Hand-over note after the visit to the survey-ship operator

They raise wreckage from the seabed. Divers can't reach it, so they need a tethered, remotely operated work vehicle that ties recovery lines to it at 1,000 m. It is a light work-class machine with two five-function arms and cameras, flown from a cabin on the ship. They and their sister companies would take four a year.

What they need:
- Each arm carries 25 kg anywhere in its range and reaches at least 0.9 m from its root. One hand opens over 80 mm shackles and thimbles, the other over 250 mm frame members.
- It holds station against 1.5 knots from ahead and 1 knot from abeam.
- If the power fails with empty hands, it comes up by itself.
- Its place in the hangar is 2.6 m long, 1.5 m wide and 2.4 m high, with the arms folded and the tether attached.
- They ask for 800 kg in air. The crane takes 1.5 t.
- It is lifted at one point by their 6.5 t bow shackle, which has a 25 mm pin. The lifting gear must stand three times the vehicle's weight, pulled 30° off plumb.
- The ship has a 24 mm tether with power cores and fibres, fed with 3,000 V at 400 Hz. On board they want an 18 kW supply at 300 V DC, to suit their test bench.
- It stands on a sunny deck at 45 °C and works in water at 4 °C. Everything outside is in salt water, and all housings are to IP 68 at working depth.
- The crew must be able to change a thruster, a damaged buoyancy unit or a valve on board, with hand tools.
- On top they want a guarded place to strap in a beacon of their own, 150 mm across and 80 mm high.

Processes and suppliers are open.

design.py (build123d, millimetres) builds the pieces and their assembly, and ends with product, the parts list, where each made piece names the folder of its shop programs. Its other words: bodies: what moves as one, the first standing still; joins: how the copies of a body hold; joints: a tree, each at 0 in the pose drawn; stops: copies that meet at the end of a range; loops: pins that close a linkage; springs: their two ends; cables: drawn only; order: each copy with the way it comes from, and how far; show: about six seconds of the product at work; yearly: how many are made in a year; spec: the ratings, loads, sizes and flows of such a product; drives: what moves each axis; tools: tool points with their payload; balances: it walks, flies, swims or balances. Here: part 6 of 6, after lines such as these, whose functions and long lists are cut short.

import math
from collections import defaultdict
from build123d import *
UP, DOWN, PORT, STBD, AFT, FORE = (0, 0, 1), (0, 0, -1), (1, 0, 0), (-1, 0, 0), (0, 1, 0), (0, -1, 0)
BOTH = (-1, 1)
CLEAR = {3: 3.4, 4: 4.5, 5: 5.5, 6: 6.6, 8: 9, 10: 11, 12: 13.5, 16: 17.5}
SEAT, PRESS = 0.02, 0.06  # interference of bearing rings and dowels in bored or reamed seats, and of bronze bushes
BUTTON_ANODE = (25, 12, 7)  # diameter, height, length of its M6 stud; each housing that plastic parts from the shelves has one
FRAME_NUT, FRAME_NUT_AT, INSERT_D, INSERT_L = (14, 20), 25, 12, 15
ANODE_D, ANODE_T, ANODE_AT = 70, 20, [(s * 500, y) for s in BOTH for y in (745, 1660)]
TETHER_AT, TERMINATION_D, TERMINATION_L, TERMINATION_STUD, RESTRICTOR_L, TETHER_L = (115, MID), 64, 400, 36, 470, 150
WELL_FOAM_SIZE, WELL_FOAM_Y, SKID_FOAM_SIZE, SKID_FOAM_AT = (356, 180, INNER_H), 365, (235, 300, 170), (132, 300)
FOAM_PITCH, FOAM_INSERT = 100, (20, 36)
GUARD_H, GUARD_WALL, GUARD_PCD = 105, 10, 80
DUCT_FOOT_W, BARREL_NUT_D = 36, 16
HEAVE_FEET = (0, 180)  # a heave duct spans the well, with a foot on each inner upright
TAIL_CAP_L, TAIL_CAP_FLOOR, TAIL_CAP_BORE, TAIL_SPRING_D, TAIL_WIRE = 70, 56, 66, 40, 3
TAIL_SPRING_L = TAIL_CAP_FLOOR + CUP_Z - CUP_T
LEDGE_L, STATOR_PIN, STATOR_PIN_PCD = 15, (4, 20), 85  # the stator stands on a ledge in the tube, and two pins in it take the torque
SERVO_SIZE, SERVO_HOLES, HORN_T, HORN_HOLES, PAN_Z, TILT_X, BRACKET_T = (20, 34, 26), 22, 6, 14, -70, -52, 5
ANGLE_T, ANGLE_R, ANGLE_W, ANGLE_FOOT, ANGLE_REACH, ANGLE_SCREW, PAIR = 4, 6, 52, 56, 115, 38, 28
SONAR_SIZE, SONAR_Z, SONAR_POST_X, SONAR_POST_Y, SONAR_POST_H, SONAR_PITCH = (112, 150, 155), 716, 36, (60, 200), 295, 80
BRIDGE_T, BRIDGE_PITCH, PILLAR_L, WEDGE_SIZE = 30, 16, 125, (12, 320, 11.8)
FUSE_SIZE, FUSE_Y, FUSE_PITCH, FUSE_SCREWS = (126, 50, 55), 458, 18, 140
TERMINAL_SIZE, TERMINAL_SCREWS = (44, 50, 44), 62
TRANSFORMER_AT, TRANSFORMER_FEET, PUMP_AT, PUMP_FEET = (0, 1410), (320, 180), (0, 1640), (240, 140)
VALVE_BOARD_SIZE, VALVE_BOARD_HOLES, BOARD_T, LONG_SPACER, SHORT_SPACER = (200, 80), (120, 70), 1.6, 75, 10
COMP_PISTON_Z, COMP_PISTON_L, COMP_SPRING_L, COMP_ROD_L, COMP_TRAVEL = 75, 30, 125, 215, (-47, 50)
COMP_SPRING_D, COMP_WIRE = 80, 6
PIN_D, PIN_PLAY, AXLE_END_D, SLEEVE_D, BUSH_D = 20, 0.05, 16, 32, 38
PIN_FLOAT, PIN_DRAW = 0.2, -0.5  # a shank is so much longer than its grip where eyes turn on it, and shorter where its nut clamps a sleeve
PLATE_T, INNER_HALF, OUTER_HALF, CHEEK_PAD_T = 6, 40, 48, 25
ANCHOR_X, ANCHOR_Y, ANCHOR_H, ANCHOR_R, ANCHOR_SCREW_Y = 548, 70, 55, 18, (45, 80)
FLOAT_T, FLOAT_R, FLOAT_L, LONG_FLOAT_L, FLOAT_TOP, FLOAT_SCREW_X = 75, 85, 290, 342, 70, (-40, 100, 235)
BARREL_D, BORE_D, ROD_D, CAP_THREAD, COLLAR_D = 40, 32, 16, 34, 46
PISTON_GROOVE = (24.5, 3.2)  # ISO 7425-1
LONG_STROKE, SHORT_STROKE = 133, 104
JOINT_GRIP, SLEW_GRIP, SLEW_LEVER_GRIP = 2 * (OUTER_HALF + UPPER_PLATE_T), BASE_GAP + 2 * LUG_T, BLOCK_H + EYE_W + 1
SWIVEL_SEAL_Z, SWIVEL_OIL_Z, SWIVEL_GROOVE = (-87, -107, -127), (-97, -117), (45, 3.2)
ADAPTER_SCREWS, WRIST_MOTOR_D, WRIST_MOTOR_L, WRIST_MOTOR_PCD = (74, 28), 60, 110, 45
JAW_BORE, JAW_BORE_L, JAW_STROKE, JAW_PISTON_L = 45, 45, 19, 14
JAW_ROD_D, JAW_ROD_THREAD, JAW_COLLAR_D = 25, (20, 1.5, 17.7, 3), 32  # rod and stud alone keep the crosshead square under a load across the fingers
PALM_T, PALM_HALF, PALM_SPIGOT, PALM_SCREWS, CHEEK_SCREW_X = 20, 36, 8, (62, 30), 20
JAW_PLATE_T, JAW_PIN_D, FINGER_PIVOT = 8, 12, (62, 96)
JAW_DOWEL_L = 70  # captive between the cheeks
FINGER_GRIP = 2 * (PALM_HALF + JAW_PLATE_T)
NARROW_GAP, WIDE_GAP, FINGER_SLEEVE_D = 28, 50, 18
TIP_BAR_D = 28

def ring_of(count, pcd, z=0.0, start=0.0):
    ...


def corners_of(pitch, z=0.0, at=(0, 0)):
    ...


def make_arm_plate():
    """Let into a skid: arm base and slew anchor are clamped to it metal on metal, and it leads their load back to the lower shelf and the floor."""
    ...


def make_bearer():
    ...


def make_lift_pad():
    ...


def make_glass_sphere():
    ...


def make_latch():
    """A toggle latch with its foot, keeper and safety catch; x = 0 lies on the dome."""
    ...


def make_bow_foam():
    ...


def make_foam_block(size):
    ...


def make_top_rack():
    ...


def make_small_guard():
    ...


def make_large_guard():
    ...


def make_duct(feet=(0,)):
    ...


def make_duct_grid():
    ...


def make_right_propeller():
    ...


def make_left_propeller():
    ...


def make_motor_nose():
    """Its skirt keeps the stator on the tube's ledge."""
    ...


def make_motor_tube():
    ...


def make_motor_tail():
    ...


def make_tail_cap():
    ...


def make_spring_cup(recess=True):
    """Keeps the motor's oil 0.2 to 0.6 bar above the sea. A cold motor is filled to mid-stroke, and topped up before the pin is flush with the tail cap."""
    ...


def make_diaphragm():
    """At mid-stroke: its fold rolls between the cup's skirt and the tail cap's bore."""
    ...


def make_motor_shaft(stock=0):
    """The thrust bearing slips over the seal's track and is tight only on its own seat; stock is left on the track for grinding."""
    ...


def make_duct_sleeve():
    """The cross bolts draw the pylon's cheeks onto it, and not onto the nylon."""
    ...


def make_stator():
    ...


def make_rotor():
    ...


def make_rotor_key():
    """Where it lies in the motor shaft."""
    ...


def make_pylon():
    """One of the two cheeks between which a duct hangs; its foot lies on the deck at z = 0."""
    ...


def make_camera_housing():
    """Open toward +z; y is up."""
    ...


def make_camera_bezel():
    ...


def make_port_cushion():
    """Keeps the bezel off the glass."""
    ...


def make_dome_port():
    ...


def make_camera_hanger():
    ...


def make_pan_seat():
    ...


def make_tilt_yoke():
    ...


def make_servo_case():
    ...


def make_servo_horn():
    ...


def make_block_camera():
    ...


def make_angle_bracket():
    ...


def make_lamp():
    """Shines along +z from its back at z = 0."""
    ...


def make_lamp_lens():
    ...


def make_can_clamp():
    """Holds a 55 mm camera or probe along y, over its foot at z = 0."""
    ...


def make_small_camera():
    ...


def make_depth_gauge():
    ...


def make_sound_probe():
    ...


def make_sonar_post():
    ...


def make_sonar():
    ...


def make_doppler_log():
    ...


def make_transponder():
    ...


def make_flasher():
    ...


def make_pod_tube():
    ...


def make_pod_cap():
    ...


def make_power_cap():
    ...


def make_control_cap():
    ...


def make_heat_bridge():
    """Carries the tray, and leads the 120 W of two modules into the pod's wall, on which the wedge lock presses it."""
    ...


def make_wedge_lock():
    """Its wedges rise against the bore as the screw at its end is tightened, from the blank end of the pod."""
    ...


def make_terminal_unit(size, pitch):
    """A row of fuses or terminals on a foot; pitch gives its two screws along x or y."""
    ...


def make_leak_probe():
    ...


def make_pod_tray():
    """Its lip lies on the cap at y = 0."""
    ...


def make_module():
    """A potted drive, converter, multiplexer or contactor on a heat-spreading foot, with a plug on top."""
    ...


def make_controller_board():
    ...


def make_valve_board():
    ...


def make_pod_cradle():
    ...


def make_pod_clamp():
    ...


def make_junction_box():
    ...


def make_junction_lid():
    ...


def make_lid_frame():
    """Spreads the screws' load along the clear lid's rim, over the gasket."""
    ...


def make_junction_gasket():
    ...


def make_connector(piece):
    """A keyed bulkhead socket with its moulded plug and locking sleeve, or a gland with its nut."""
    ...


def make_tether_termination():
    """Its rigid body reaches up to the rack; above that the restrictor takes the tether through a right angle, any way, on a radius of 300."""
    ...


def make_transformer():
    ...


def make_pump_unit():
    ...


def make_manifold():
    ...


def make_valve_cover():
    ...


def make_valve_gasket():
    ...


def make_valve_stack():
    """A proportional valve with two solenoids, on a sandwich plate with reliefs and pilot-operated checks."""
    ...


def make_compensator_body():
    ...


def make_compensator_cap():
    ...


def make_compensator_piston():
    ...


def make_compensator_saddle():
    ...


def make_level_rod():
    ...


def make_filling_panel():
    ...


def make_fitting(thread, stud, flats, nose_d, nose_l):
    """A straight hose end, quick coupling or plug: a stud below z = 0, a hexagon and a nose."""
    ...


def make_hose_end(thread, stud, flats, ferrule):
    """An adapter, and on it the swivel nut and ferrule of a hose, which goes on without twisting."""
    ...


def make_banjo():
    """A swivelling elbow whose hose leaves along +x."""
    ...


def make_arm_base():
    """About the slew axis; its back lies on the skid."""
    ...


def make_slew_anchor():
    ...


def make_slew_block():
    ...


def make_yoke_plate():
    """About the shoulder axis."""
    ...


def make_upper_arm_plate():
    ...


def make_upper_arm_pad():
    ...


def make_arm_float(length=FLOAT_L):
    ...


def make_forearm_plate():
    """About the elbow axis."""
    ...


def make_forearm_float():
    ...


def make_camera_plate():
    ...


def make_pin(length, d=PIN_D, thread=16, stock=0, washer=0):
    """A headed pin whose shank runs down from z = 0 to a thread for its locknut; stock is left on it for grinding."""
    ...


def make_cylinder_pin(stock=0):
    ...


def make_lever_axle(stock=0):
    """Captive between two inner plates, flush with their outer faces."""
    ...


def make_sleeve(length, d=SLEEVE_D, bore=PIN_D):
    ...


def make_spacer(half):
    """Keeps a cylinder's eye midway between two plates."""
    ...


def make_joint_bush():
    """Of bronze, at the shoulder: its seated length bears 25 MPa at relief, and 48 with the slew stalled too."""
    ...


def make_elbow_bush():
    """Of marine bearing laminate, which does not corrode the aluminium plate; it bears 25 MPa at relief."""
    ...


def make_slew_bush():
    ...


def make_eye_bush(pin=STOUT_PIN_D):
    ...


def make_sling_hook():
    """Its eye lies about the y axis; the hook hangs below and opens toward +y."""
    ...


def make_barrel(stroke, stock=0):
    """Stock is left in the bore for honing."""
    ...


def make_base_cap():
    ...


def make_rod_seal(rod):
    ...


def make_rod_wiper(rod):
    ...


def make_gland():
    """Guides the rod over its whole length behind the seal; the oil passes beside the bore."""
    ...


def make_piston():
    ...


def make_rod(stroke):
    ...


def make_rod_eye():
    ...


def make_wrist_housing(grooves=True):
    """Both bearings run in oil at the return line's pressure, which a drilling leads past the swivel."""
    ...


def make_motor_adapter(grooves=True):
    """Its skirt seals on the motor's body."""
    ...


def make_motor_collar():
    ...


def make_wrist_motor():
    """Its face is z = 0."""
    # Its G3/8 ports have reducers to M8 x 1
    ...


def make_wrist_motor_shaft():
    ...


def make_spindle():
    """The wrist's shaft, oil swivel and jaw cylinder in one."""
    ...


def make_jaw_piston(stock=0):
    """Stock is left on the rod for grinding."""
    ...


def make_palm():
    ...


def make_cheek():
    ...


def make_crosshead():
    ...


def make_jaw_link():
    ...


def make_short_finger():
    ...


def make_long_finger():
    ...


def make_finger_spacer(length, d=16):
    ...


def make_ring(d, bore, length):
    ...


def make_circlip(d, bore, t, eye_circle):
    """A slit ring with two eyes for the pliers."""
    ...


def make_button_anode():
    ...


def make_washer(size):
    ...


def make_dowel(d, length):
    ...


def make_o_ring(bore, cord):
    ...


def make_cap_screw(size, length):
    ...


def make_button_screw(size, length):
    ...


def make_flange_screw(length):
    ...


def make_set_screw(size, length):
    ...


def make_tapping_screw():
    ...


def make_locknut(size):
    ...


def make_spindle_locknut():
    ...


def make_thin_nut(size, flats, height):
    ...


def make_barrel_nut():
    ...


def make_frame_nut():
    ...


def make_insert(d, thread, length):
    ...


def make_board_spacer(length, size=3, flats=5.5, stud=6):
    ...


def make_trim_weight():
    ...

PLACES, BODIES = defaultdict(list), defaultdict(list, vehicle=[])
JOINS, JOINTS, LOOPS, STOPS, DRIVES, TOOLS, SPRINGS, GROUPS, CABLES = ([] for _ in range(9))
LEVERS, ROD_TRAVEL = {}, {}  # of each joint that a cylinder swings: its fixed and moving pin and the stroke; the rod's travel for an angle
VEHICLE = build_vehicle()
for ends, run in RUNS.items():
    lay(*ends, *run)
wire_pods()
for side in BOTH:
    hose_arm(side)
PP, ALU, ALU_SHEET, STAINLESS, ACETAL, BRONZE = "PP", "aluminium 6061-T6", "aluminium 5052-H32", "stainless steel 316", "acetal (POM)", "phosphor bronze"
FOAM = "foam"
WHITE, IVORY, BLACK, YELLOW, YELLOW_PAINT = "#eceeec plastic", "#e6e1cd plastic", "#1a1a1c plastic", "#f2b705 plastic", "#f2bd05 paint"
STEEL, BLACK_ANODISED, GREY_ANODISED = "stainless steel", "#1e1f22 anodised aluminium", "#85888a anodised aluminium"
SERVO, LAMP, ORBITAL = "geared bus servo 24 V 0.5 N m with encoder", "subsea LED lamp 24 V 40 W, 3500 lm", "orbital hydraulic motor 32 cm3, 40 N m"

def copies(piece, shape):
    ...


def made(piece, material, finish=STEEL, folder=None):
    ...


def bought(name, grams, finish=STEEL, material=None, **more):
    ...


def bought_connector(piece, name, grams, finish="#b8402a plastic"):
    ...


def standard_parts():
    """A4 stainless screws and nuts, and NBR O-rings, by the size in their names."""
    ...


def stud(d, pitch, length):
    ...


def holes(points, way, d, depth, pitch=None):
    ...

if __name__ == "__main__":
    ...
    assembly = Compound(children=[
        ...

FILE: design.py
        *copies("Top rack", make_top_rack()),  # Top rack
        *copies("Small guard", make_small_guard()),  # Small guard
        *copies("Large guard", make_large_guard()),  # Large guard
        *copies("Duct", make_duct()),  # Duct
        *copies("Heave duct", make_duct(HEAVE_FEET)),  # Heave duct
        *copies("Duct grid", make_duct_grid()),  # Duct grid
        *copies("Right propeller", make_right_propeller()),  # Right propeller
        *copies("Left propeller", make_left_propeller()),  # Left propeller
        *copies("Motor nose", make_motor_nose()),  # Motor nose
        *copies("Motor tube", make_motor_tube()),  # Motor tube
        *copies("Motor tail", make_motor_tail()),  # Motor tail
        *copies("Tail cap", make_tail_cap()),  # Tail cap
        *copies("Motor shaft", make_motor_shaft()),  # Motor shaft
        *copies("Pylon", make_pylon()),  # Pylon
        *copies("Camera housing", make_camera_housing()),  # Camera housing
        *copies("Camera bezel", make_camera_bezel()),  # Camera bezel
        *copies("Camera hanger", make_camera_hanger()),  # Camera hanger
        *copies("Pan seat", make_pan_seat()),  # Pan seat
        *copies("Tilt yoke", make_tilt_yoke()),  # Tilt yoke
        *copies("Angle bracket", make_angle_bracket()),  # Angle bracket
        *copies("Can clamp", make_can_clamp()),  # Can clamp
        *copies("Sonar post", make_sonar_post()),  # Sonar post
        *copies("Pod tube", make_pod_tube()),  # Pod tube
        *copies("Pod cap", make_pod_cap()),  # Pod cap
        *copies("Pod tray", make_pod_tray()),  # Pod tray
        *copies("Controller board", make_controller_board()),  # Controller board
        *copies("Valve board", make_valve_board()),  # Valve board
        *copies("Pod cradle", make_pod_cradle()),  # Pod cradle
        *copies("Pod clamp", make_pod_clamp()),  # Pod clamp
        *copies("Junction box", make_junction_box()),  # Junction box
        *copies("Junction lid", make_junction_lid()),  # Junction lid
        *copies("Lid frame", make_lid_frame()),  # Lid frame
        *copies("Junction gasket", make_junction_gasket()),  # Junction gasket
        *copies("Manifold", make_manifold()),  # Manifold
        *copies("Valve cover", make_valve_cover()),  # Valve cover
        *copies("Valve gasket", make_valve_gasket()),  # Valve gasket
        *copies("Compensator body", make_compensator_body()),  # Compensator body
        *copies("Compensator cap", make_compensator_cap()),  # Compensator cap
        *copies("Compensator piston", make_compensator_piston()),  # Compensator piston
        *copies("Compensator saddle", make_compensator_saddle()),  # Compensator saddle
        *copies("Level rod", make_level_rod()),  # Level rod
        *copies("Compensator spring", make_ring(COMP_SPRING_D, COMP_SPRING_D - 2 * COMP_WIRE, COMP_SPRING_L)),  # Compensator spring
        *copies("Filling panel", make_filling_panel()),  # Filling panel
        *copies("Arm base", make_arm_base()),  # Arm base
        *copies("Slew anchor", make_slew_anchor()),  # Slew anchor
        *copies("Slew block", make_slew_block()),  # Slew block
        *copies("Yoke plate", make_yoke_plate()),  # Yoke plate
        *copies("Upper arm plate", make_upper_arm_plate()),  # Upper arm plate
        *copies("Upper arm pad", make_upper_arm_pad()),  # Upper arm pad
        *copies("Arm float", make_arm_float()),  # Arm float
        *copies("Black arm float", make_arm_float()),  # Black arm float
        *copies("Long arm float", make_arm_float(LONG_FLOAT_L)),  # Long arm float
        *copies("Forearm plate", make_forearm_plate()),  # Forearm plate
        *copies("Forearm float", make_forearm_float()),  # Forearm float
        *copies("Camera plate", make_camera_plate()),  # Camera plate
        *copies("Joint pin", make_pin(JOINT_GRIP + PIN_DRAW)),  # Joint pin
        *copies("Cylinder pin", make_cylinder_pin()),  # Cylinder pin
        *copies("Lever axle", make_lever_axle()),  # Lever axle
        *copies("Slew pin", make_pin(SLEW_GRIP + PIN_FLOAT)),  # Slew pin
        *copies("Slew lever pin", make_pin(SLEW_LEVER_GRIP + PIN_FLOAT)),  # Slew lever pin
        *copies("Anchor pin", make_pin(ANCHOR_H + PIN_FLOAT)),  # Anchor pin
        *copies("Finger pin", make_pin(FINGER_GRIP + PIN_FLOAT, JAW_PIN_D, 10)),  # Finger pin
        *copies("Joint sleeve", make_sleeve(2 * OUTER_HALF)),  # Joint sleeve
        *copies("Long spacer", make_spacer(OUTER_HALF)),  # Long spacer
        *copies("Short spacer", make_spacer(INNER_HALF)),  # Short spacer
        *copies("Joint bush", make_joint_bush()),  # Joint bush
        *copies("Elbow bush", make_elbow_bush()),  # Elbow bush
        *copies("Slew bush", make_slew_bush()),  # Slew bush
        *copies("Eye bush", make_eye_bush()),  # Eye bush
        *copies("Slew eye bush", make_eye_bush(PIN_D)),  # Slew eye bush
        *copies("Sling hook", make_sling_hook()),  # Sling hook
        *copies("Long barrel", make_barrel(LONG_STROKE)),  # Long barrel
        *copies("Short barrel", make_barrel(SHORT_STROKE)),  # Short barrel
        *copies("Long rod", make_rod(LONG_STROKE)),  # Long rod
        *copies("Short rod", make_rod(SHORT_STROKE)),  # Short rod
        *copies("Base cap", make_base_cap()),  # Base cap
        *copies("Gland", make_gland()),  # Gland
        *copies("Piston", make_piston()),  # Piston
        *copies("Rod eye", make_rod_eye()),  # Rod eye
        *copies("Wrist housing", make_wrist_housing()),  # Wrist housing
        *copies("Motor adapter", make_motor_adapter()),  # Motor adapter
        *copies("Motor collar", make_motor_collar()),  # Motor collar
        *copies("Spindle", make_spindle()),  # Spindle
        *copies("Jaw piston", make_jaw_piston()),  # Jaw piston
        *copies("Palm", make_palm()),  # Palm
        *copies("Cheek", make_cheek()),  # Cheek
        *copies("Crosshead", make_crosshead()),  # Crosshead
        *copies("Jaw link", make_jaw_link()),  # Jaw link
        *copies("Short finger", make_short_finger()),  # Short finger
        *copies("Long finger", make_long_finger()),  # Long finger
        *copies("Finger sleeve", make_sleeve(2 * PALM_HALF - 0.4, FINGER_SLEEVE_D + PRESS, JAW_PIN_D + 0.05)),  # Finger sleeve
        *copies("Narrow finger spacer", make_finger_spacer(NARROW_GAP)),  # Narrow finger spacer
        *copies("Wide finger spacer", make_finger_spacer(WIDE_GAP)),  # Wide finger spacer
        *copies("Tip bar", make_finger_spacer(WIDE_GAP, TIP_BAR_D)),  # Tip bar
        *copies("Bow foam", make_bow_foam()),  # Bow foam
        *copies("Well foam", make_foam_block(WELL_FOAM_SIZE)),  # Well foam
        *copies("Skid foam", make_foam_block(SKID_FOAM_SIZE)),  # Skid foam
        *copies("Lift pad", make_lift_pad()),  # Lift pad
        *copies("Heat bridge", make_heat_bridge()),  # Heat bridge
        *copies("Arm plate", make_arm_plate()),  # Arm plate
        *copies("Bearer", make_bearer()),  # Bearer
        *copies("Control cap", make_control_cap()),  # Control cap
        *copies("Power cap", make_power_cap()),  # Power cap
        *copies("Port cushion", make_port_cushion()),  # Port cushion
        *copies("Duct sleeve", make_duct_sleeve()),  # Duct sleeve
        *copies("Tail spring", make_ring(TAIL_SPRING_D, TAIL_SPRING_D - 2 * TAIL_WIRE, TAIL_SPRING_L)),  # Tail spring
        *copies("Spring cup", make_spring_cup()),  # Spring cup
        *copies("Glass sphere", make_glass_sphere()),  # Glass sphere
        *copies("Toggle latch", make_latch()),  # Toggle latch
        *copies("Thruster stator", make_stator()),  # Thruster stator
        *copies("Thruster rotor", make_rotor()),  # Thruster rotor
        *copies("Rotor key", make_rotor_key()),  # Rotor key
        *copies("Stator pin", make_dowel(*STATOR_PIN)),  # Stator pin
        *copies("Bearing 3204 inner ring", make_ring(28, 20, 20.6)),  # Bearing 3204 inner ring
        *copies("Bearing 3204 outer ring", make_ring(47, 28.1, 20.6)),  # Bearing 3204 outer ring
        *copies("Bearing 6004 inner ring", make_ring(27, 20, 12)),  # Bearing 6004 inner ring
        *copies("Bearing 6004 outer ring", make_ring(42, 27.1, 12)),  # Bearing 6004 outer ring
        *copies("Bearing 6907 inner ring", make_ring(42, 35, 10)),  # Bearing 6907 inner ring
        *copies("Bearing 6907 outer ring", make_ring(55, 42.1, 10)),  # Bearing 6907 outer ring
        *copies("Bearing 6908 inner ring", make_ring(47, 40, 12)),  # Bearing 6908 inner ring
        *copies("Bearing 6908 outer ring", make_ring(62, 47.1, 12)),  # Bearing 6908 outer ring
        *copies("Shaft seal", make_ring(42.2, 19.6, 7)),  # Shaft seal
        *copies("Barrel nut", make_barrel_nut()),  # Barrel nut
        *copies("Diaphragm", make_diaphragm()),  # Diaphragm
        *copies("Drive pin", make_dowel(5, 30)),  # Drive pin
        *copies("Jaw dowel", make_dowel(JAW_PIN_D, JAW_DOWEL_L)),  # Jaw dowel
        *copies("Dome port", make_dome_port()),  # Dome port
        *copies("Servo case", make_servo_case()),  # Servo case
        *copies("Servo horn", make_servo_horn()),  # Servo horn
        *copies("Block camera", make_block_camera()),  # Block camera
        *copies("Lamp", make_lamp()),  # Lamp
        *copies("Lamp lens", make_lamp_lens()),  # Lamp lens
        *copies("Small camera", make_small_camera()),  # Small camera
        *copies("Depth gauge", make_depth_gauge()),  # Depth gauge
        *copies("Sound probe", make_sound_probe()),  # Sound probe
        *copies("Sonar", make_sonar()),  # Sonar
        *copies("Doppler log", make_doppler_log()),  # Doppler log
        *copies("Transponder", make_transponder()),  # Transponder
        *copies("Flasher", make_flasher()),  # Flasher
        *copies("Motor drive", make_module()),  # Motor drive
        *copies("Contactor", make_module()),  # Contactor
        *copies("Converter", make_module()),  # Converter
        *copies("Fibre multiplexer", make_module()),  # Fibre multiplexer
        *copies("Attitude sensor", make_module()),  # Attitude sensor
        *copies("Bulkhead connector", make_connector("Bulkhead connector")),  # Bulkhead connector
        *copies("Fibre connector", make_connector("Fibre connector")),  # Fibre connector
        *copies("Feed connector", make_connector("Feed connector")),  # Feed connector
        *copies("Motor connector", make_connector("Motor connector")),  # Motor connector
        *copies("Supply connector", make_connector("Supply connector")),  # Supply connector
        *copies("Tether gland", make_connector("Tether gland")),  # Tether gland
        *copies("Tether termination", make_tether_termination()),  # Tether termination
        *copies("Transformer", make_transformer()),  # Transformer
        *copies("Pump unit", make_pump_unit()),  # Pump unit
        *copies("Valve stack", make_valve_stack()),  # Valve stack
        *copies("Hose end", make_hose_end(8, 7, 12, 10)),  # Hose end
        *copies("Supply hose end", make_hose_end(16, 12, 21, 17)),  # Supply hose end
        *copies("Gallery plug", make_fitting(12, 9, 17, 14, 1)),  # Gallery plug
        *copies("Quick coupling", make_fitting(16, 18, 22, 17, 30)),  # Quick coupling
        *copies("Banjo", make_banjo()),  # Banjo
        *copies("Wrist motor", make_wrist_motor()),  # Wrist motor
        *copies("Wrist motor shaft", make_wrist_motor_shaft()),  # Wrist motor shaft
        *copies("Spindle locknut", make_spindle_locknut()),  # Spindle locknut
        *copies("Long hose end", make_hose_end(8, 16, 12, 10)),  # Long hose end
        *copies("Oil plug", make_fitting(8, 8, 12, 10, 1)),  # Oil plug
        *copies("Coupling nut", make_thin_nut(16, 24, 8)),  # Coupling nut
        *copies("Termination nut", make_thin_nut(24, 36, 12)),  # Termination nut
        *copies("Anode", make_ring(ANODE_D, CLEAR[8], ANODE_T)),  # Anode
        *copies("Trim weight", make_trim_weight()),  # Trim weight
        *copies("Long board spacer", make_board_spacer(LONG_SPACER)),  # Long board spacer
        *copies("Short board spacer", make_board_spacer(SHORT_SPACER)),  # Short board spacer
        *copies("Foam insert", make_insert(FOAM_INSERT[0] - 0.2, 12, FOAM_INSERT[1])),  # Foam insert
        *copies("Thread insert", make_insert(INSERT_D, 8, INSERT_L)),  # Thread insert
        *copies("Frame nut", make_frame_nut()),  # Frame nut

        *copies("Long oil plug", make_fitting(8, 16, 12, 10, 1)),  # Long oil plug
        *copies("Relief valve", make_fitting(8, 16, 14, 12, 20)),  # Relief valve
        *copies("Leak probe", make_leak_probe()),  # Leak probe
        *copies("Terminal block", make_terminal_unit(TERMINAL_SIZE, (0, TERMINAL_SCREWS))),  # Terminal block
        *copies("Fuse block", make_terminal_unit(FUSE_SIZE, (FUSE_SCREWS, 0))),  # Fuse block
        *copies("Tray pillar", make_board_spacer(PILLAR_L, 4, 8, 11)),  # Tray pillar
        *copies("Wedge lock", make_wedge_lock()),  # Wedge lock
        *copies("Wrist seal", make_ring(62.2, 44.6, 7)),  # Wrist seal
        *copies("Swivel seal", make_ring(SWIVEL_GROOVE[0] + 0.4, 39.5, 3)),  # Swivel seal
        *copies("Rod wiper", make_rod_wiper(ROD_D)),  # Rod wiper
        *copies("Rod seal", make_rod_seal(ROD_D)),  # Rod seal
        *copies("Jaw rod wiper", make_rod_wiper(JAW_ROD_D)),  # Jaw rod wiper
        *copies("Jaw rod seal", make_rod_seal(JAW_ROD_D)),  # Jaw rod seal
        *copies("Piston seal", make_ring(BORE_D + 0.3, PISTON_GROOVE[0] - 0.4, 3)),  # Piston seal
        *copies("Vent valve", make_fitting(10, 10, 17, 15, 12)),  # Vent valve
        *copies("Fill coupling", make_fitting(8, 8, 17, 16, 22)),  # Fill coupling
        *copies("Button anode", make_button_anode()),  # Button anode
        *copies("Shaft circlip", make_circlip(24.2, 19, 1.2, 23)),  # Shaft circlip
        *copies("Bore circlip", make_circlip(49.5, 41, 1.75, 41)),  # Bore circlip
        *copies("Seal circlip", make_circlip(44.5, 36.5, 1.75, 36.5)),  # Seal circlip
        *copies("Flange screw M10x220", make_flange_screw(220)),  # Flange screw M10x220
        *copies("Tapping screw 4.8x13", make_tapping_screw()),  # Tapping screw 4.8x13
        *copies("Button screw M6x16", make_button_screw(6, 16)),  # Button screw M6x16
        *copies("Button screw M8x20", make_button_screw(8, 20)),  # Button screw M8x20
        *copies("Button screw M8x25", make_button_screw(8, 25)),  # Button screw M8x25
        *copies("Button screw M10x25", make_button_screw(10, 25)),  # Button screw M10x25
        *copies("Button screw M10x60", make_button_screw(10, 60)),  # Button screw M10x60
        *copies("Cap screw M3x6", make_cap_screw(3, 6)),  # Cap screw M3x6
        *copies("Cap screw M3x10", make_cap_screw(3, 10)),  # Cap screw M3x10
        *copies("Cap screw M3x45", make_cap_screw(3, 45)),  # Cap screw M3x45
        *copies("Cap screw M4x6", make_cap_screw(4, 6)),  # Cap screw M4x6
        *copies("Cap screw M4x8", make_cap_screw(4, 8)),  # Cap screw M4x8
        *copies("Cap screw M4x10", make_cap_screw(4, 10)),  # Cap screw M4x10
        *copies("Cap screw M4x12", make_cap_screw(4, 12)),  # Cap screw M4x12
        *copies("Cap screw M5x16", make_cap_screw(5, 16)),  # Cap screw M5x16
        *copies("Cap screw M5x25", make_cap_screw(5, 25)),  # Cap screw M5x25
        *copies("Cap screw M5x70", make_cap_screw(5, 70)),  # Cap screw M5x70
        *copies("Cap screw M6x12", make_cap_screw(6, 12)),  # Cap screw M6x12
        *copies("Cap screw M6x20", make_cap_screw(6, 20)),  # Cap screw M6x20
        *copies("Cap screw M6x25", make_cap_screw(6, 25)),  # Cap screw M6x25
        *copies("Cap screw M6x30", make_cap_screw(6, 30)),  # Cap screw M6x30
        *copies("Cap screw M6x35", make_cap_screw(6, 35)),  # Cap screw M6x35
        *copies("Cap screw M6x40", make_cap_screw(6, 40)),  # Cap screw M6x40
        *copies("Cap screw M6x45", make_cap_screw(6, 45)),  # Cap screw M6x45
        *copies("Cap screw M6x50", make_cap_screw(6, 50)),  # Cap screw M6x50
        *copies("Cap screw M6x60", make_cap_screw(6, 60)),  # Cap screw M6x60
        *copies("Cap screw M6x90", make_cap_screw(6, 90)),  # Cap screw M6x90
        *copies("Cap screw M6x130", make_cap_screw(6, 130)),  # Cap screw M6x130
        *copies("Cap screw M8x20", make_cap_screw(8, 20)),  # Cap screw M8x20
        *copies("Cap screw M8x35", make_cap_screw(8, 35)),  # Cap screw M8x35
        *copies("Cap screw M8x40", make_cap_screw(8, 40)),  # Cap screw M8x40
        *copies("Cap screw M8x45", make_cap_screw(8, 45)),  # Cap screw M8x45
        *copies("Cap screw M8x60", make_cap_screw(8, 60)),  # Cap screw M8x60
        *copies("Cap screw M8x65", make_cap_screw(8, 65)),  # Cap screw M8x65
        *copies("Cap screw M8x70", make_cap_screw(8, 70)),  # Cap screw M8x70
        *copies("Cap screw M8x80", make_cap_screw(8, 80)),  # Cap screw M8x80
        *copies("Cap screw M8x110", make_cap_screw(8, 110)),  # Cap screw M8x110
        *copies("Cap screw M10x40", make_cap_screw(10, 40)),  # Cap screw M10x40
        *copies("Cap screw M10x65", make_cap_screw(10, 65)),  # Cap screw M10x65
        *copies("Cap screw M10x70", make_cap_screw(10, 70)),  # Cap screw M10x70
        *copies("Cap screw M10x130", make_cap_screw(10, 130)),  # Cap screw M10x130
        *copies("Cap screw M12x40", make_cap_screw(12, 40)),  # Cap screw M12x40
        *copies("Cap screw M12x50", make_cap_screw(12, 50)),  # Cap screw M12x50
        *copies("Cap screw M12x60", make_cap_screw(12, 60)),  # Cap screw M12x60
        *copies("Cap screw M12x120", make_cap_screw(12, 120)),  # Cap screw M12x120
        *copies("Cap screw M12x130", make_cap_screw(12, 130)),  # Cap screw M12x130
        *copies("Cap screw M12x180", make_cap_screw(12, 180)),  # Cap screw M12x180
        *copies("Locknut M5", make_locknut(5)),  # Locknut M5
        *copies("Locknut M6", make_locknut(6)),  # Locknut M6
        *copies("Locknut M8", make_locknut(8)),  # Locknut M8
        *copies("Locknut M10", make_locknut(10)),  # Locknut M10
        *copies("Locknut M12", make_locknut(12)),  # Locknut M12
        *copies("Locknut M16", make_locknut(16)),  # Locknut M16
        *copies("O-ring 28x2", make_o_ring(28, 2)),  # O-ring 28x2
        *copies("O-ring 41x2", make_o_ring(41, 2)),  # O-ring 41x2
        *copies("O-ring 59x2", make_o_ring(59, 2)),  # O-ring 59x2
        *copies("O-ring 62x2.5", make_o_ring(62, 2.5)),  # O-ring 62x2.5
        *copies("O-ring 84x3", make_o_ring(84, 3)),  # O-ring 84x3
        *copies("O-ring 86x2", make_o_ring(86, 2)),  # O-ring 86x2
        *copies("O-ring 178x3", make_o_ring(178, 3)),  # O-ring 178x3
        *copies("O-ring 193x3.5", make_o_ring(193, 3.5)),  # O-ring 193x3.5
        *copies("Set screw M5x6", make_set_screw(5, 6)),  # Set screw M5x6
        *copies("Set screw M6x5", make_set_screw(6, 5)),  # Set screw M6x5
        *copies("Set screw M6x8", make_set_screw(6, 8)),  # Set screw M6x8
        *copies("Washer M6", make_washer(6)),  # Washer M6
        *copies("Washer M8", make_washer(8)),  # Washer M8
        *copies("Washer M10", make_washer(10)),  # Washer M10
        *copies("Washer M12", make_washer(12)),  # Washer M12
        *copies("Washer M16", make_washer(16)),  # Washer M16
    ])


def scene(seconds, turns, pan, tilt, **arms):
    move = {"camera pan": pan, "camera tilt": tilt, "hook": -arms["port"][1], **{f"propeller {k}": 360 * turns * (1 if k % 2 else -1) for k in range(1, 7)}}
    for arm, (*angles, wrist, jaw) in arms.items():
        move |= {f"{arm} {axis} rod": ROD_TRAVEL[f"{arm} {axis}"](angle) for axis, angle in zip(("slew", "shoulder", "elbow"), angles)}
        move |= {f"{arm} wrist": wrist, f"{arm} jaw": jaw}
    return {"move": move, "seconds": seconds}


product = {
    "name": "Work-class ROV with two five-function arms",
    "yearly": 4,
    "pieces": {
        **made("Side frame", PP, IVORY),
        **made("Port skid", PP, WHITE),
        **made("Starboard skid", PP, WHITE),
        **made("Skid floor", PP, IVORY),
        **made("Skid web", PP, IVORY),
        **made("Crossmember", PP, IVORY),
        **made("Skid top", PP, IVORY),
        **made("Cover plate", ALU_SHEET, GREY_ANODISED),
        **made("Hose guide", ALU_SHEET, "#45464a anodised aluminium"),
        **made("Lower shelf", ALU_SHEET, GREY_ANODISED),
        **made("Upper shelf", ALU_SHEET, GREY_ANODISED),
        **made("Divider", PP, WHITE),
        **made("Deck", PP, WHITE),
        **made("Beam", PP, WHITE),
        **made("Starboard bumper", "HDPE", "#d9c39a plastic"),
        **made("Port bumper", "HDPE", "#d6cca0 plastic"),
        **made("Outer upright", PP, IVORY),
        **made("Inner upright", PP, IVORY),
        **made("Fender", PP, WHITE),
        **made("Fish plate", STAINLESS),
        **made("Lashing plate", STAINLESS),
        **made("Keel rib", PP, WHITE),
        **made("Lift channel", STAINLESS),
        **made("Lift spreader", ALU, GREY_ANODISED),
        **made("Lift eye", ALU, GREY_ANODISED),
        **made("Eye liner", STAINLESS),
        **made("Lift column", ALU, GREY_ANODISED),
        **made("Column foot", ALU, GREY_ANODISED),
        **made("Column cleat", ALU, GREY_ANODISED),
        **made("Tether stay", ALU, GREY_ANODISED),
        **made("Dome", "HDPE", YELLOW),
        **made("Dome base", "HDPE", YELLOW),
        **made("Sphere pad", "foam", "black foam"),
        **made("Nose block", FOAM, YELLOW_PAINT),
        **made("Foam slab", FOAM, YELLOW_PAINT),
        **made("Bulkhead", PP, WHITE),
        **made("Top rack", PP, WHITE),
        **made("Small guard", "PA12", WHITE),
        **made("Large guard", "PA12", WHITE),
        **made("Duct", "PA12", BLACK),
        **made("Heave duct", "PA12", BLACK),
        **made("Duct grid", ALU_SHEET, BLACK_ANODISED),
        **made("Right propeller", "aluminium A356", "#1c1d21 paint"),
        **made("Left propeller", "aluminium A356", "#1c1d21 paint"),
        **made("Motor nose", ALU, BLACK_ANODISED),
        **made("Motor tube", ALU, BLACK_ANODISED),
        **made("Motor tail", ALU, BLACK_ANODISED),
        **made("Tail cap", ACETAL, BLACK),
        **made("Motor shaft", STAINLESS, "chrome"),
        **made("Pylon", ALU_SHEET, BLACK_ANODISED),
        **made("Camera housing", ALU, BLACK_ANODISED),
        **made("Camera bezel", ALU, BLACK_ANODISED),
        **made("Camera hanger", PP, WHITE),
        **made("Pan seat", "PA12", BLACK),
        **made("Tilt yoke", "PA12", BLACK),
        **made("Angle bracket", STAINLESS),
        **made("Can clamp", ALU, "white paint"),
        **made("Sonar post", PP, IVORY),
        **made("Pod tube", ALU, BLACK_ANODISED),
        **made("Pod cap", ALU, BLACK_ANODISED),
        **made("Pod tray", ALU_SHEET, "aluminium"),
        **made("Controller board", "FR4", "green plastic"),
        **made("Valve board", "FR4", "green plastic"),
        **made("Pod cradle", PP, BLACK),
        **made("Pod clamp", PP, BLACK),
        **made("Junction box", ALU, "#e6e1cd paint"),
        **made("Junction lid", "acrylic", "clear"),
        **made("Lid frame", STAINLESS),
        **made("Junction gasket", "rubber NBR", "black rubber"),
        **made("Manifold", ALU, BLACK_ANODISED),
        **made("Valve cover", ALU, BLACK_ANODISED),
        **made("Valve gasket", "rubber NBR", "black rubber"),
        **made("Compensator body", ACETAL, BLACK),
        **made("Compensator cap", ALU, "#34558b anodised aluminium"),
        **made("Compensator piston", "HDPE", WHITE),
        **made("Compensator saddle", PP, IVORY),
        **made("Level rod", ACETAL, WHITE),
        **made("Compensator spring", "stainless spring steel 301"),
        **made("Filling panel", STAINLESS),
        **made("Arm base", ALU, GREY_ANODISED),
        **made("Slew anchor", ALU, GREY_ANODISED),
        **made("Slew block", ALU, GREY_ANODISED),
        **made("Yoke plate", STAINLESS),
        **made("Upper arm plate", STAINLESS),
        **made("Upper arm pad", "HDPE", "#232c40 plastic"),
        **made("Arm float", FOAM, "#b5ab88 paint"),
        **made("Black arm float", FOAM, "#35332c paint", folder="arm_float"),
        **made("Long arm float", FOAM, "#b5ab88 paint"),
        **made("Forearm plate", ALU, BLACK_ANODISED),
        **made("Forearm float", FOAM, "#1c1d21 paint"),
        **made("Camera plate", PP, "#b9c2ab plastic"),
        **made("Joint pin", STAINLESS),
        **made("Cylinder pin", STAINLESS),
        **made("Lever axle", STAINLESS),
        **made("Slew pin", STAINLESS),
        **made("Slew lever pin", STAINLESS),
        **made("Anchor pin", STAINLESS),
        **made("Finger pin", STAINLESS),
        **made("Joint sleeve", STAINLESS),
        **made("Long spacer", STAINLESS),
        **made("Short spacer", STAINLESS),
        **made("Joint bush", BRONZE, "bronze"),
        **made("Elbow bush", "phenolic laminate", "#3a2a1c plastic"),
        **made("Slew bush", ACETAL, BLACK),
        **made("Eye bush", BRONZE, "bronze"),
        **made("Slew eye bush", BRONZE, "bronze"),
        **made("Sling hook", STAINLESS, "white paint"),
        **made("Long barrel", STAINLESS),
        **made("Short barrel", STAINLESS),
        **made("Long rod", STAINLESS, "chrome"),
        **made("Short rod", STAINLESS, "chrome"),
        **made("Base cap", STAINLESS),
        **made("Gland", BRONZE, "nickel"),
        **made("Piston", BRONZE, "bronze"),
        **made("Rod eye", STAINLESS),
        **made("Wrist housing", ALU, BLACK_ANODISED),
        **made("Motor adapter", ALU, BLACK_ANODISED),
        **made("Motor collar", ALU, BLACK_ANODISED),
        **made("Spindle", STAINLESS, "#1c1d21 paint"),
        **made("Jaw piston", STAINLESS, "chrome"),
        **made("Palm", BRONZE, "nickel"),
        **made("Cheek", STAINLESS),
        **made("Crosshead", STAINLESS),
        **made("Jaw link", BRONZE, "nickel"),
        **made("Short finger", STAINLESS),
        **made("Long finger", STAINLESS),
        **made("Finger sleeve", BRONZE, "nickel"),
        **made("Narrow finger spacer", STAINLESS),
        **made("Wide finger spacer", STAINLESS),
        **made("Tip bar", STAINLESS),
        **made("Bow foam", FOAM, YELLOW_PAINT),
        **made("Well foam", FOAM, YELLOW_PAINT),
        **made("Skid foam", FOAM, "#1c1d21 paint"),
        **made("Lift pad", STAINLESS),
        **made("Heat bridge", ALU, "aluminium"),
        **made("Arm plate", ALU, GREY_ANODISED),
        **made("Bearer", ALU_SHEET, GREY_ANODISED),
        **made("Control cap", ALU, BLACK_ANODISED),
        **made("Power cap", ALU, BLACK_ANODISED),
        **made("Port cushion", "rubber NBR", "black rubber"),
        **made("Duct sleeve", STAINLESS),
        **made("Tail spring", "stainless spring steel 301"),
        **made("Spring cup", ACETAL, BLACK),
        "Glass sphere": bought("borosilicate buoyancy sphere 330 mm, 7000 m", 8400, "clear", "glass"),
        "Toggle latch": bought("toggle latch with keeper and safety catch, 316", 110),
        "Thruster stator": bought("frameless brushless motor stator 90 x 70, 300 V 2 kW, with Hall sensors and notched core", 2300, "copper"),
        "Thruster rotor": bought("frameless brushless motor rotor 50 x 70, sleeved magnets, keyed bore", 800),
        "Rotor key": bought("parallel key DIN 6885 A, 8 x 7 x 40, A4", 17),
        "Stator pin": {"bought": "ISO2338 4x20", "finish": STEEL},
        "Bearing 3204 inner ring": bought("double-row angular-contact ball bearing 3204, 20 x 47 x 20.6", 50),
        "Bearing 3204 outer ring": bought("double-row angular-contact ball bearing 3204, 20 x 47 x 20.6", 110),
        "Bearing 6004 inner ring": {"bought": "BEARING 6004"},
        "Bearing 6004 outer ring": {"bought": "BEARING 6004"},
        "Bearing 6907 inner ring": bought("open stainless ball bearing 6907, 35 x 55 x 10", 25),
        "Bearing 6907 outer ring": bought("open stainless ball bearing 6907, 35 x 55 x 10", 50),
        "Bearing 6908 inner ring": bought("open stainless ball bearing 6908, 40 x 62 x 12", 40),
        "Bearing 6908 outer ring": bought("open stainless ball bearing 6908, 40 x 62 x 12", 75),
        "Shaft seal": bought("spring-loaded double-lip pressure shaft seal 20 x 42 x 7, FKM, 5 bar", 15, "black rubber", "rubber FKM"),
        "Barrel nut": bought("barrel nut M10, 16 x 36, 316", 47, threads=holes([(DUCT_FOOT_W / 2, BARREL_NUT_D / 2, 0)], AFT, 10, BARREL_NUT_D)),
        "Diaphragm": bought("rolling diaphragm 88 mm, NBR", 20, "black rubber", "rubber NBR"),
        "Drive pin": {"bought": "ISO2338 5x30", "finish": STEEL},
        "Jaw dowel": bought("hardened stainless dowel pin ISO 8734 C1, 12 m6 x 70", 61),
        "Dome port": bought("flanged glass dome port 176 mm, 2000 m", 950, "clear", "glass"),
        "Servo case": bought(SERVO, 15, BLACK, threads=holes([(0, s * SERVO_HOLES / 2, 0) for s in BOTH], DOWN, 3, 8)),
        "Servo horn": bought(SERVO, 3, BLACK, threads=holes([(0, s * HORN_HOLES / 2, HORN_T) for s in BOTH], UP, 3, HORN_T)),
        "Block camera": bought("HD zoom block camera 24 V 4 W", 110, BLACK),
        "Lamp": bought(LAMP, 750, BLACK_ANODISED, threads=holes([(s * PAIR / 2, 0, 0) for s in BOTH], DOWN, 6, 12)),
        "Lamp lens": bought(LAMP, 60, "#8fa596 plastic", "glass"),
        "Small camera": bought("subsea camera 55 mm, 24 V 3 W, 3000 m", 520, BLACK_ANODISED),
        "Depth gauge": bought("depth sensor 200 bar, 24 V 1 W", 650, WHITE),
        "Sound probe": bought("sound velocity sensor 24 V 1 W", 650, WHITE),
        "Sonar": bought("imaging sonar 24 V 25 W", 3800, BLACK_ANODISED, threads=holes([(SONAR_SIZE[0] / 2, s * SONAR_PITCH / 2, 0) for s in BOTH], PORT, 8, 18)),
        "Doppler log": bought("Doppler velocity log 24 V 5 W", 2700, BLACK),
        "Transponder": bought("self-contained acoustic positioning transponder", 1400, "#1f4f86 plastic", threads=holes(ring_of(3, GUARD_PCD), DOWN, 6, 13)),
        "Flasher": bought("self-contained recovery beacon", 600, WHITE, threads=holes([(0, 0, 0)], DOWN, 8, 18)),
        "Motor drive": bought("brushless motor drive 300 V 10 A, 20 A peak", 450, "aluminium"),
        "Contactor": bought("DC contactor 300 V 80 A with 63 A and 4 A fuses and insulation monitor, 24 V coil", 480, BLACK),
        "Converter": bought("DC converter 300 V to 24 V 300 W", 420, "aluminium"),
        "Fibre multiplexer": bought("video and Ethernet fibre multiplexer 24 V 10 W, with a fused and switched supply for each channel", 260, "blue paint"),
        "Attitude sensor": bought("attitude and heading sensor 24 V 2 W", 260, "orange paint"),
        **bought_connector("Bulkhead connector", "keyed wet-mate bulkhead connector M16 x 1.5, 12 ways, 300 V 5 A, with O-ring and moulded plug", 95),
        **bought_connector("Fibre connector", "subsea optical bulkhead connector M16 x 1.5, one single-mode way, with O-ring and plug", 110, STEEL),
        **bought_connector("Feed connector", "keyed wet-mate bulkhead connector M16 x 1.5, 3 ways, 600 V 10 A, with O-ring and moulded plug", 100),
        **bought_connector("Motor connector", "keyed subsea bulkhead connector M20 x 1.5, 4 ways of 600 V 25 A and 5 signal ways, with O-ring, moulded plug and inner plug", 170),
        **bought_connector("Supply connector", "keyed subsea power bulkhead connector M36 x 2, 3 ways, 600 V 100 A, with O-ring and moulded plug", 650),
        **bought_connector("Tether gland", "oil-tight cable gland M25 x 1.5 for 13 to 18 mm, with O-ring, 316", 150, STEEL),
        "Tether termination": bought("potted tether termination, 24 mm, with a polyurethane bend restrictor of 300 mm radius", 4400, YELLOW, threads=stud(24, 2, TERMINATION_STUD)),
        "Transformer": bought("oil-filled subsea transformer and rectifier 3000 V 400 Hz to 300 V DC, 18 kW", 62000, GREY_ANODISED, threads=holes(corners_of(TRANSFORMER_FEET), DOWN, 10, 24)),
        "Pump unit": bought("subsea hydraulic power unit 300 V 2.5 kW, 7 L/min at 160 bar, with filter and relief", 32000, BLACK_ANODISED, threads=holes(corners_of(PUMP_FEET), DOWN, 10, 24)),
        "Valve stack": bought("proportional 4/3 valve ISO 4401-02, 24 V 15 W, with relief and pilot-operated check sandwich and port seals", 850),
        "Hose end": bought("swaged hose end with swivel nut, on an adapter M8 x 1 with seal, 316", 18, threads=stud(8, 1, 7)),
        "Supply hose end": bought("swaged hose end with swivel nut, on an adapter M16 x 1.5 with seal, 316", 55, threads=stud(16, 1.5, 12)),
        "Gallery plug": bought("blanking plug M12 x 1 with seal, 316", 21, threads=stud(12, 1, 9)),
        "Quick coupling": bought("bulkhead quick coupling ISO 7241-B 1/4, 316", 75, threads=stud(16, 1.5, 18)),
        "Banjo": bought("banjo hose end M8 x 1 with seals, 316", 16, threads=stud(8, 1, 6)),
        "Wrist motor": bought(ORBITAL, 1900, "black paint", threads=holes(ring_of(3, WRIST_MOTOR_PCD), UP, 6, 11) + holes([(0, s * 13, -WRIST_MOTOR_L) for s in BOTH], DOWN, 8, 10, 1)),
        "Wrist motor shaft": bought(ORBITAL, 250),
        "Spindle locknut": bought("self-locking bearing nut KM7, M35 x 1.5, stainless", 62, threads=holes([(0, 0, 8)], UP, 35, 8, 1.5)),
        "Long hose end": bought("swaged hose end with swivel nut, on an adapter M8 x 1 with long stud and seal, 316", 21, threads=stud(8, 1, 16)),
        "Oil plug": bought("blanking plug M8 x 1 with seal, 316", 9, threads=stud(8, 1, 8)),
        "Coupling nut": bought("thin nut ISO 8675 M16 x 1.5, A4", 19, threads=holes([(0, 0, 8)], UP, 16, 8, 1.5)),
        "Termination nut": bought("thin nut ISO 8675 M24 x 2, A4", 63, threads=holes([(0, 0, 12)], UP, 24, 12, 2)),
        "Anode": bought("zinc anode 70 x 20", 540, "zinc", "zinc"),
        "Trim weight": bought("lead trim weight 5 kg", 5000, "grey paint"),
        "Long board spacer": bought("hexagon spacer M3 x 75, male and female", 14, threads=stud(3, 0.5, 6) + holes([(0, 0, LONG_SPACER)], UP, 3, 7)),
        "Short board spacer": bought("hexagon spacer M3 x 10, male and female", 2, threads=stud(3, 0.5, 6) + holes([(0, 0, SHORT_SPACER)], UP, 3, 7)),
        "Foam insert": bought("grooved bonding insert M12, 20 x 36, 316", 52, threads=holes([(0, 0, 0)], UP, 12, FOAM_INSERT[1])),
        "Thread insert": bought("threaded insert M8 in M12 x 1.5, 15 long, 316", 6, threads=stud(INSERT_D, 1.5, INSERT_L) + holes([(0, 0, 0)], UP, 8, INSERT_L)),
        "Frame nut": bought("barrel nut M8, 14 x 20, 316", 19, threads=holes([(0, 0, FRAME_NUT[0] / 2)], UP, 8, FRAME_NUT[0])),
        "Long oil plug": bought("blanking plug M8 x 1 with long stud and seal, 316", 12, threads=stud(8, 1, 16)),
        "Relief valve": bought("relief valve 1.4 bar, M8 x 1 with long stud and seal, 316", 28, threads=stud(8, 1, 16)),
        "Leak probe": bought("two-electrode leak probe with lead", 4, BLACK),
        "Terminal block": bought("three-way barrier terminal block, 3.6 kV 20 A under oil", 130, WHITE),
        "Fuse block": bought("seven-pole fuse holder 10 x 38 with bus bar and 16 A 600 V DC fuses", 420, WHITE),
        "Tray pillar": bought("hexagon spacer M4 x 125, male and female, stainless", 54, threads=stud(4, 0.7, 11) + holes([(0, 0, PILLAR_L)], UP, 4, 12)),
        "Wedge lock": bought("five-segment wedge lock 12 x 320, aluminium, 3 kN", 115, BLACK_ANODISED),
        "Wrist seal": bought("pressure shaft seal with dust lip 45 x 62 x 7, FKM, 10 bar", 20, "black rubber", "rubber FKM"),
        "Swivel seal": bought("PTFE-faced rotary swivel seal 40 x 45 x 3, NBR, 200 bar", 2, "black rubber", "rubber NBR"),
        "Rod wiper": bought("metal-cased rod wiper 16 x 22 x 3, NBR", 2, "black rubber", "rubber NBR"),
        "Rod seal": bought("fabric-backed U-cup rod seal 16 x 22 x 4, NBR, 250 bar", 1, "black rubber", "rubber NBR"),
        "Jaw rod wiper": bought("metal-cased rod wiper 25 x 31 x 3, NBR", 3, "black rubber", "rubber NBR"),
        "Jaw rod seal": bought("fabric-backed U-cup rod seal 25 x 31 x 4, NBR, 250 bar", 1.5, "black rubber", "rubber NBR"),
        "Piston seal": bought("double-acting piston seal ISO 7425-1, 32 x 24.5 x 3.2: PTFE glide ring on an NBR energiser, 400 bar", 2, "black rubber", "rubber NBR"),
        "Vent valve": bought("subsea relief valve 0.3 bar with vacuum-test port, M10 x 1, 316", 35, threads=stud(10, 1, 10)),
        "Fill coupling": bought("self-sealing test coupling M8 x 1 with seal and cap, 316", 45, threads=stud(8, 1, 8)),
        "Button anode": bought("zinc button anode 25 x 12 on an M6 stud", 42, "zinc", "zinc", threads=stud(6, 1, BUTTON_ANODE[2])),
        "Shaft circlip": bought("circlip DIN 471, 20 x 1.2", 1.3, "blackened steel", "spring steel", flexible=True),
        "Bore circlip": bought("circlip DIN 472, 47 x 1.75", 7, "blackened steel", "spring steel", flexible=True),
        "Seal circlip": bought("circlip DIN 472, 42 x 1.75, stainless", 5.4, material="stainless spring steel 301", flexible=True),
        "Flange screw M10x220": bought("hexagon flange screw DIN 6921 M10 x 220, A4", 152, threads=stud(10, 1.5, 220)),
        "Tapping screw 4.8x13": {"bought": "TAPPING 4.8x13", "finish": STEEL},
        **standard_parts(),
    },
    "bodies": dict(BODIES),
    "joins": JOINS,  # metal threads without a locknut also take thread locker
    # Slew, shoulder and elbow have their range on the cylinder's rod, and "swing" gives it in degrees. The hook is tied on, to be torn off for use
    "joints": JOINTS,
    "loops": LOOPS,
    "stops": STOPS,
    "springs": SPRINGS,
    "drives": DRIVES,
    "tools": TOOLS,
    "balances": True,
    # Supply rails
    #   3000 V 400 Hz, 6.5 A: ship - tether - terminal block, under oil in the junction box - transformer. The stop button in the cabin opens the ship's contactor on this rail.
    #   300 V DC, 60 A: transformer - "supply" lead (16 mm2, 100 A plug) - 63 A fuse and contactor - fuse block (16 A each) - motor drives 1 to 7.
    #     Rated, six thrusters and the pump draw 54 A. A drive's 20 A peak is phase current for 18 N m at low speed; the controller holds the bus to 60 A.
    #     Ahead of the contactor the "stop" lead takes 2 A, behind a 4 A fuse, to the two converters.
    #   24 V, 12.5 A, converter 1: controller board - valve boards (3.2 A at most, 4 A fuse each), lamps (1.7 A, 3 A fuse each), contactor coil and sensors (1 A fuse each).
    #     A diode and a capacitor keep the controller running while one of these fuses blows.
    #   24 V, 12.5 A, converter 2: multiplexer - five cameras, the two camera servos, sonar and Doppler log, each on a fused channel.
    # Loads and inputs
    #   Thrusters 1 to 6 and the pump: one motor drive each; three phases (2.5 mm2, 25 A plugs), earth and five Hall wires in the 14 mm lead of that name.
    #     The drives listen on CAN, in the "link" lead.
    #   Cylinders, wrists and jaws: ten PWM outputs of each valve board ("pack" leads: 24 V and CAN), five valve stacks, two hoses to each.
    #     Check valves hold them when the valves centre; there are no brakes, joint encoders or fans.
    #   Lamps 1 to 3: PWM outputs of the controller board, by the "lamp" leads.
    #   Camera pan and tilt, with their encoders: the multiplexer's serial line, in the "dome camera" lead.
    #   Attitude sensor, depth gauge and sound probe: the controller board's RS-485. Transponder and flasher have their own cells.
    #   Stop: when the telemetry fails or either pod's leak probe is wet, the controller drops the contactor's coil ("link" lead), which cuts all seven drives.
    #   Earth: the tether's earth core goes on in every lead of 300 V or more, to a stud in the junction box, on each pod's cap and tray, and in each thruster.
    "cables": CABLES,
    "order": GROUPS + VEHICLE.steps,
    "show": [
        scene(1.5, 3, starboard=(-45, 0, 40, 0, 0), port=(-15, 0, -20, 0, 0), pan=-18, tilt=15),
        scene(1.5, 6, starboard=(-45, -55, 40, -90, JAW_STROKE), port=(-15, -45, -20, 78, JAW_STROKE), pan=0, tilt=35),
        scene(1, 8, starboard=(-38, -55, 40, -90, 2), port=(-6, -45, -20, 78, 2), pan=0, tilt=35),
        scene(1, 10, starboard=(-38, -20, 25, 90, 2), port=(-6, -10, -45, 170, 2), pan=18, tilt=35),
        scene(1.5, 13, starboard=(0, 0, 0, 0, 0), port=(0, 0, 0, 0, 0), pan=0, tilt=0),
    ],
    "spec": {"grams": 800000,
             "volts": 300, "watts": 18000, "ip": 68,  # the bus behind the transformer, sealed for 100 bar
             "loads": [{"in": f"{size} barrel-1", "bar": 160} for size in ("Long", "Short")] + [{"on": tool["on"], "newtons": 250, "way": DOWN} for tool in TOOLS]},
}
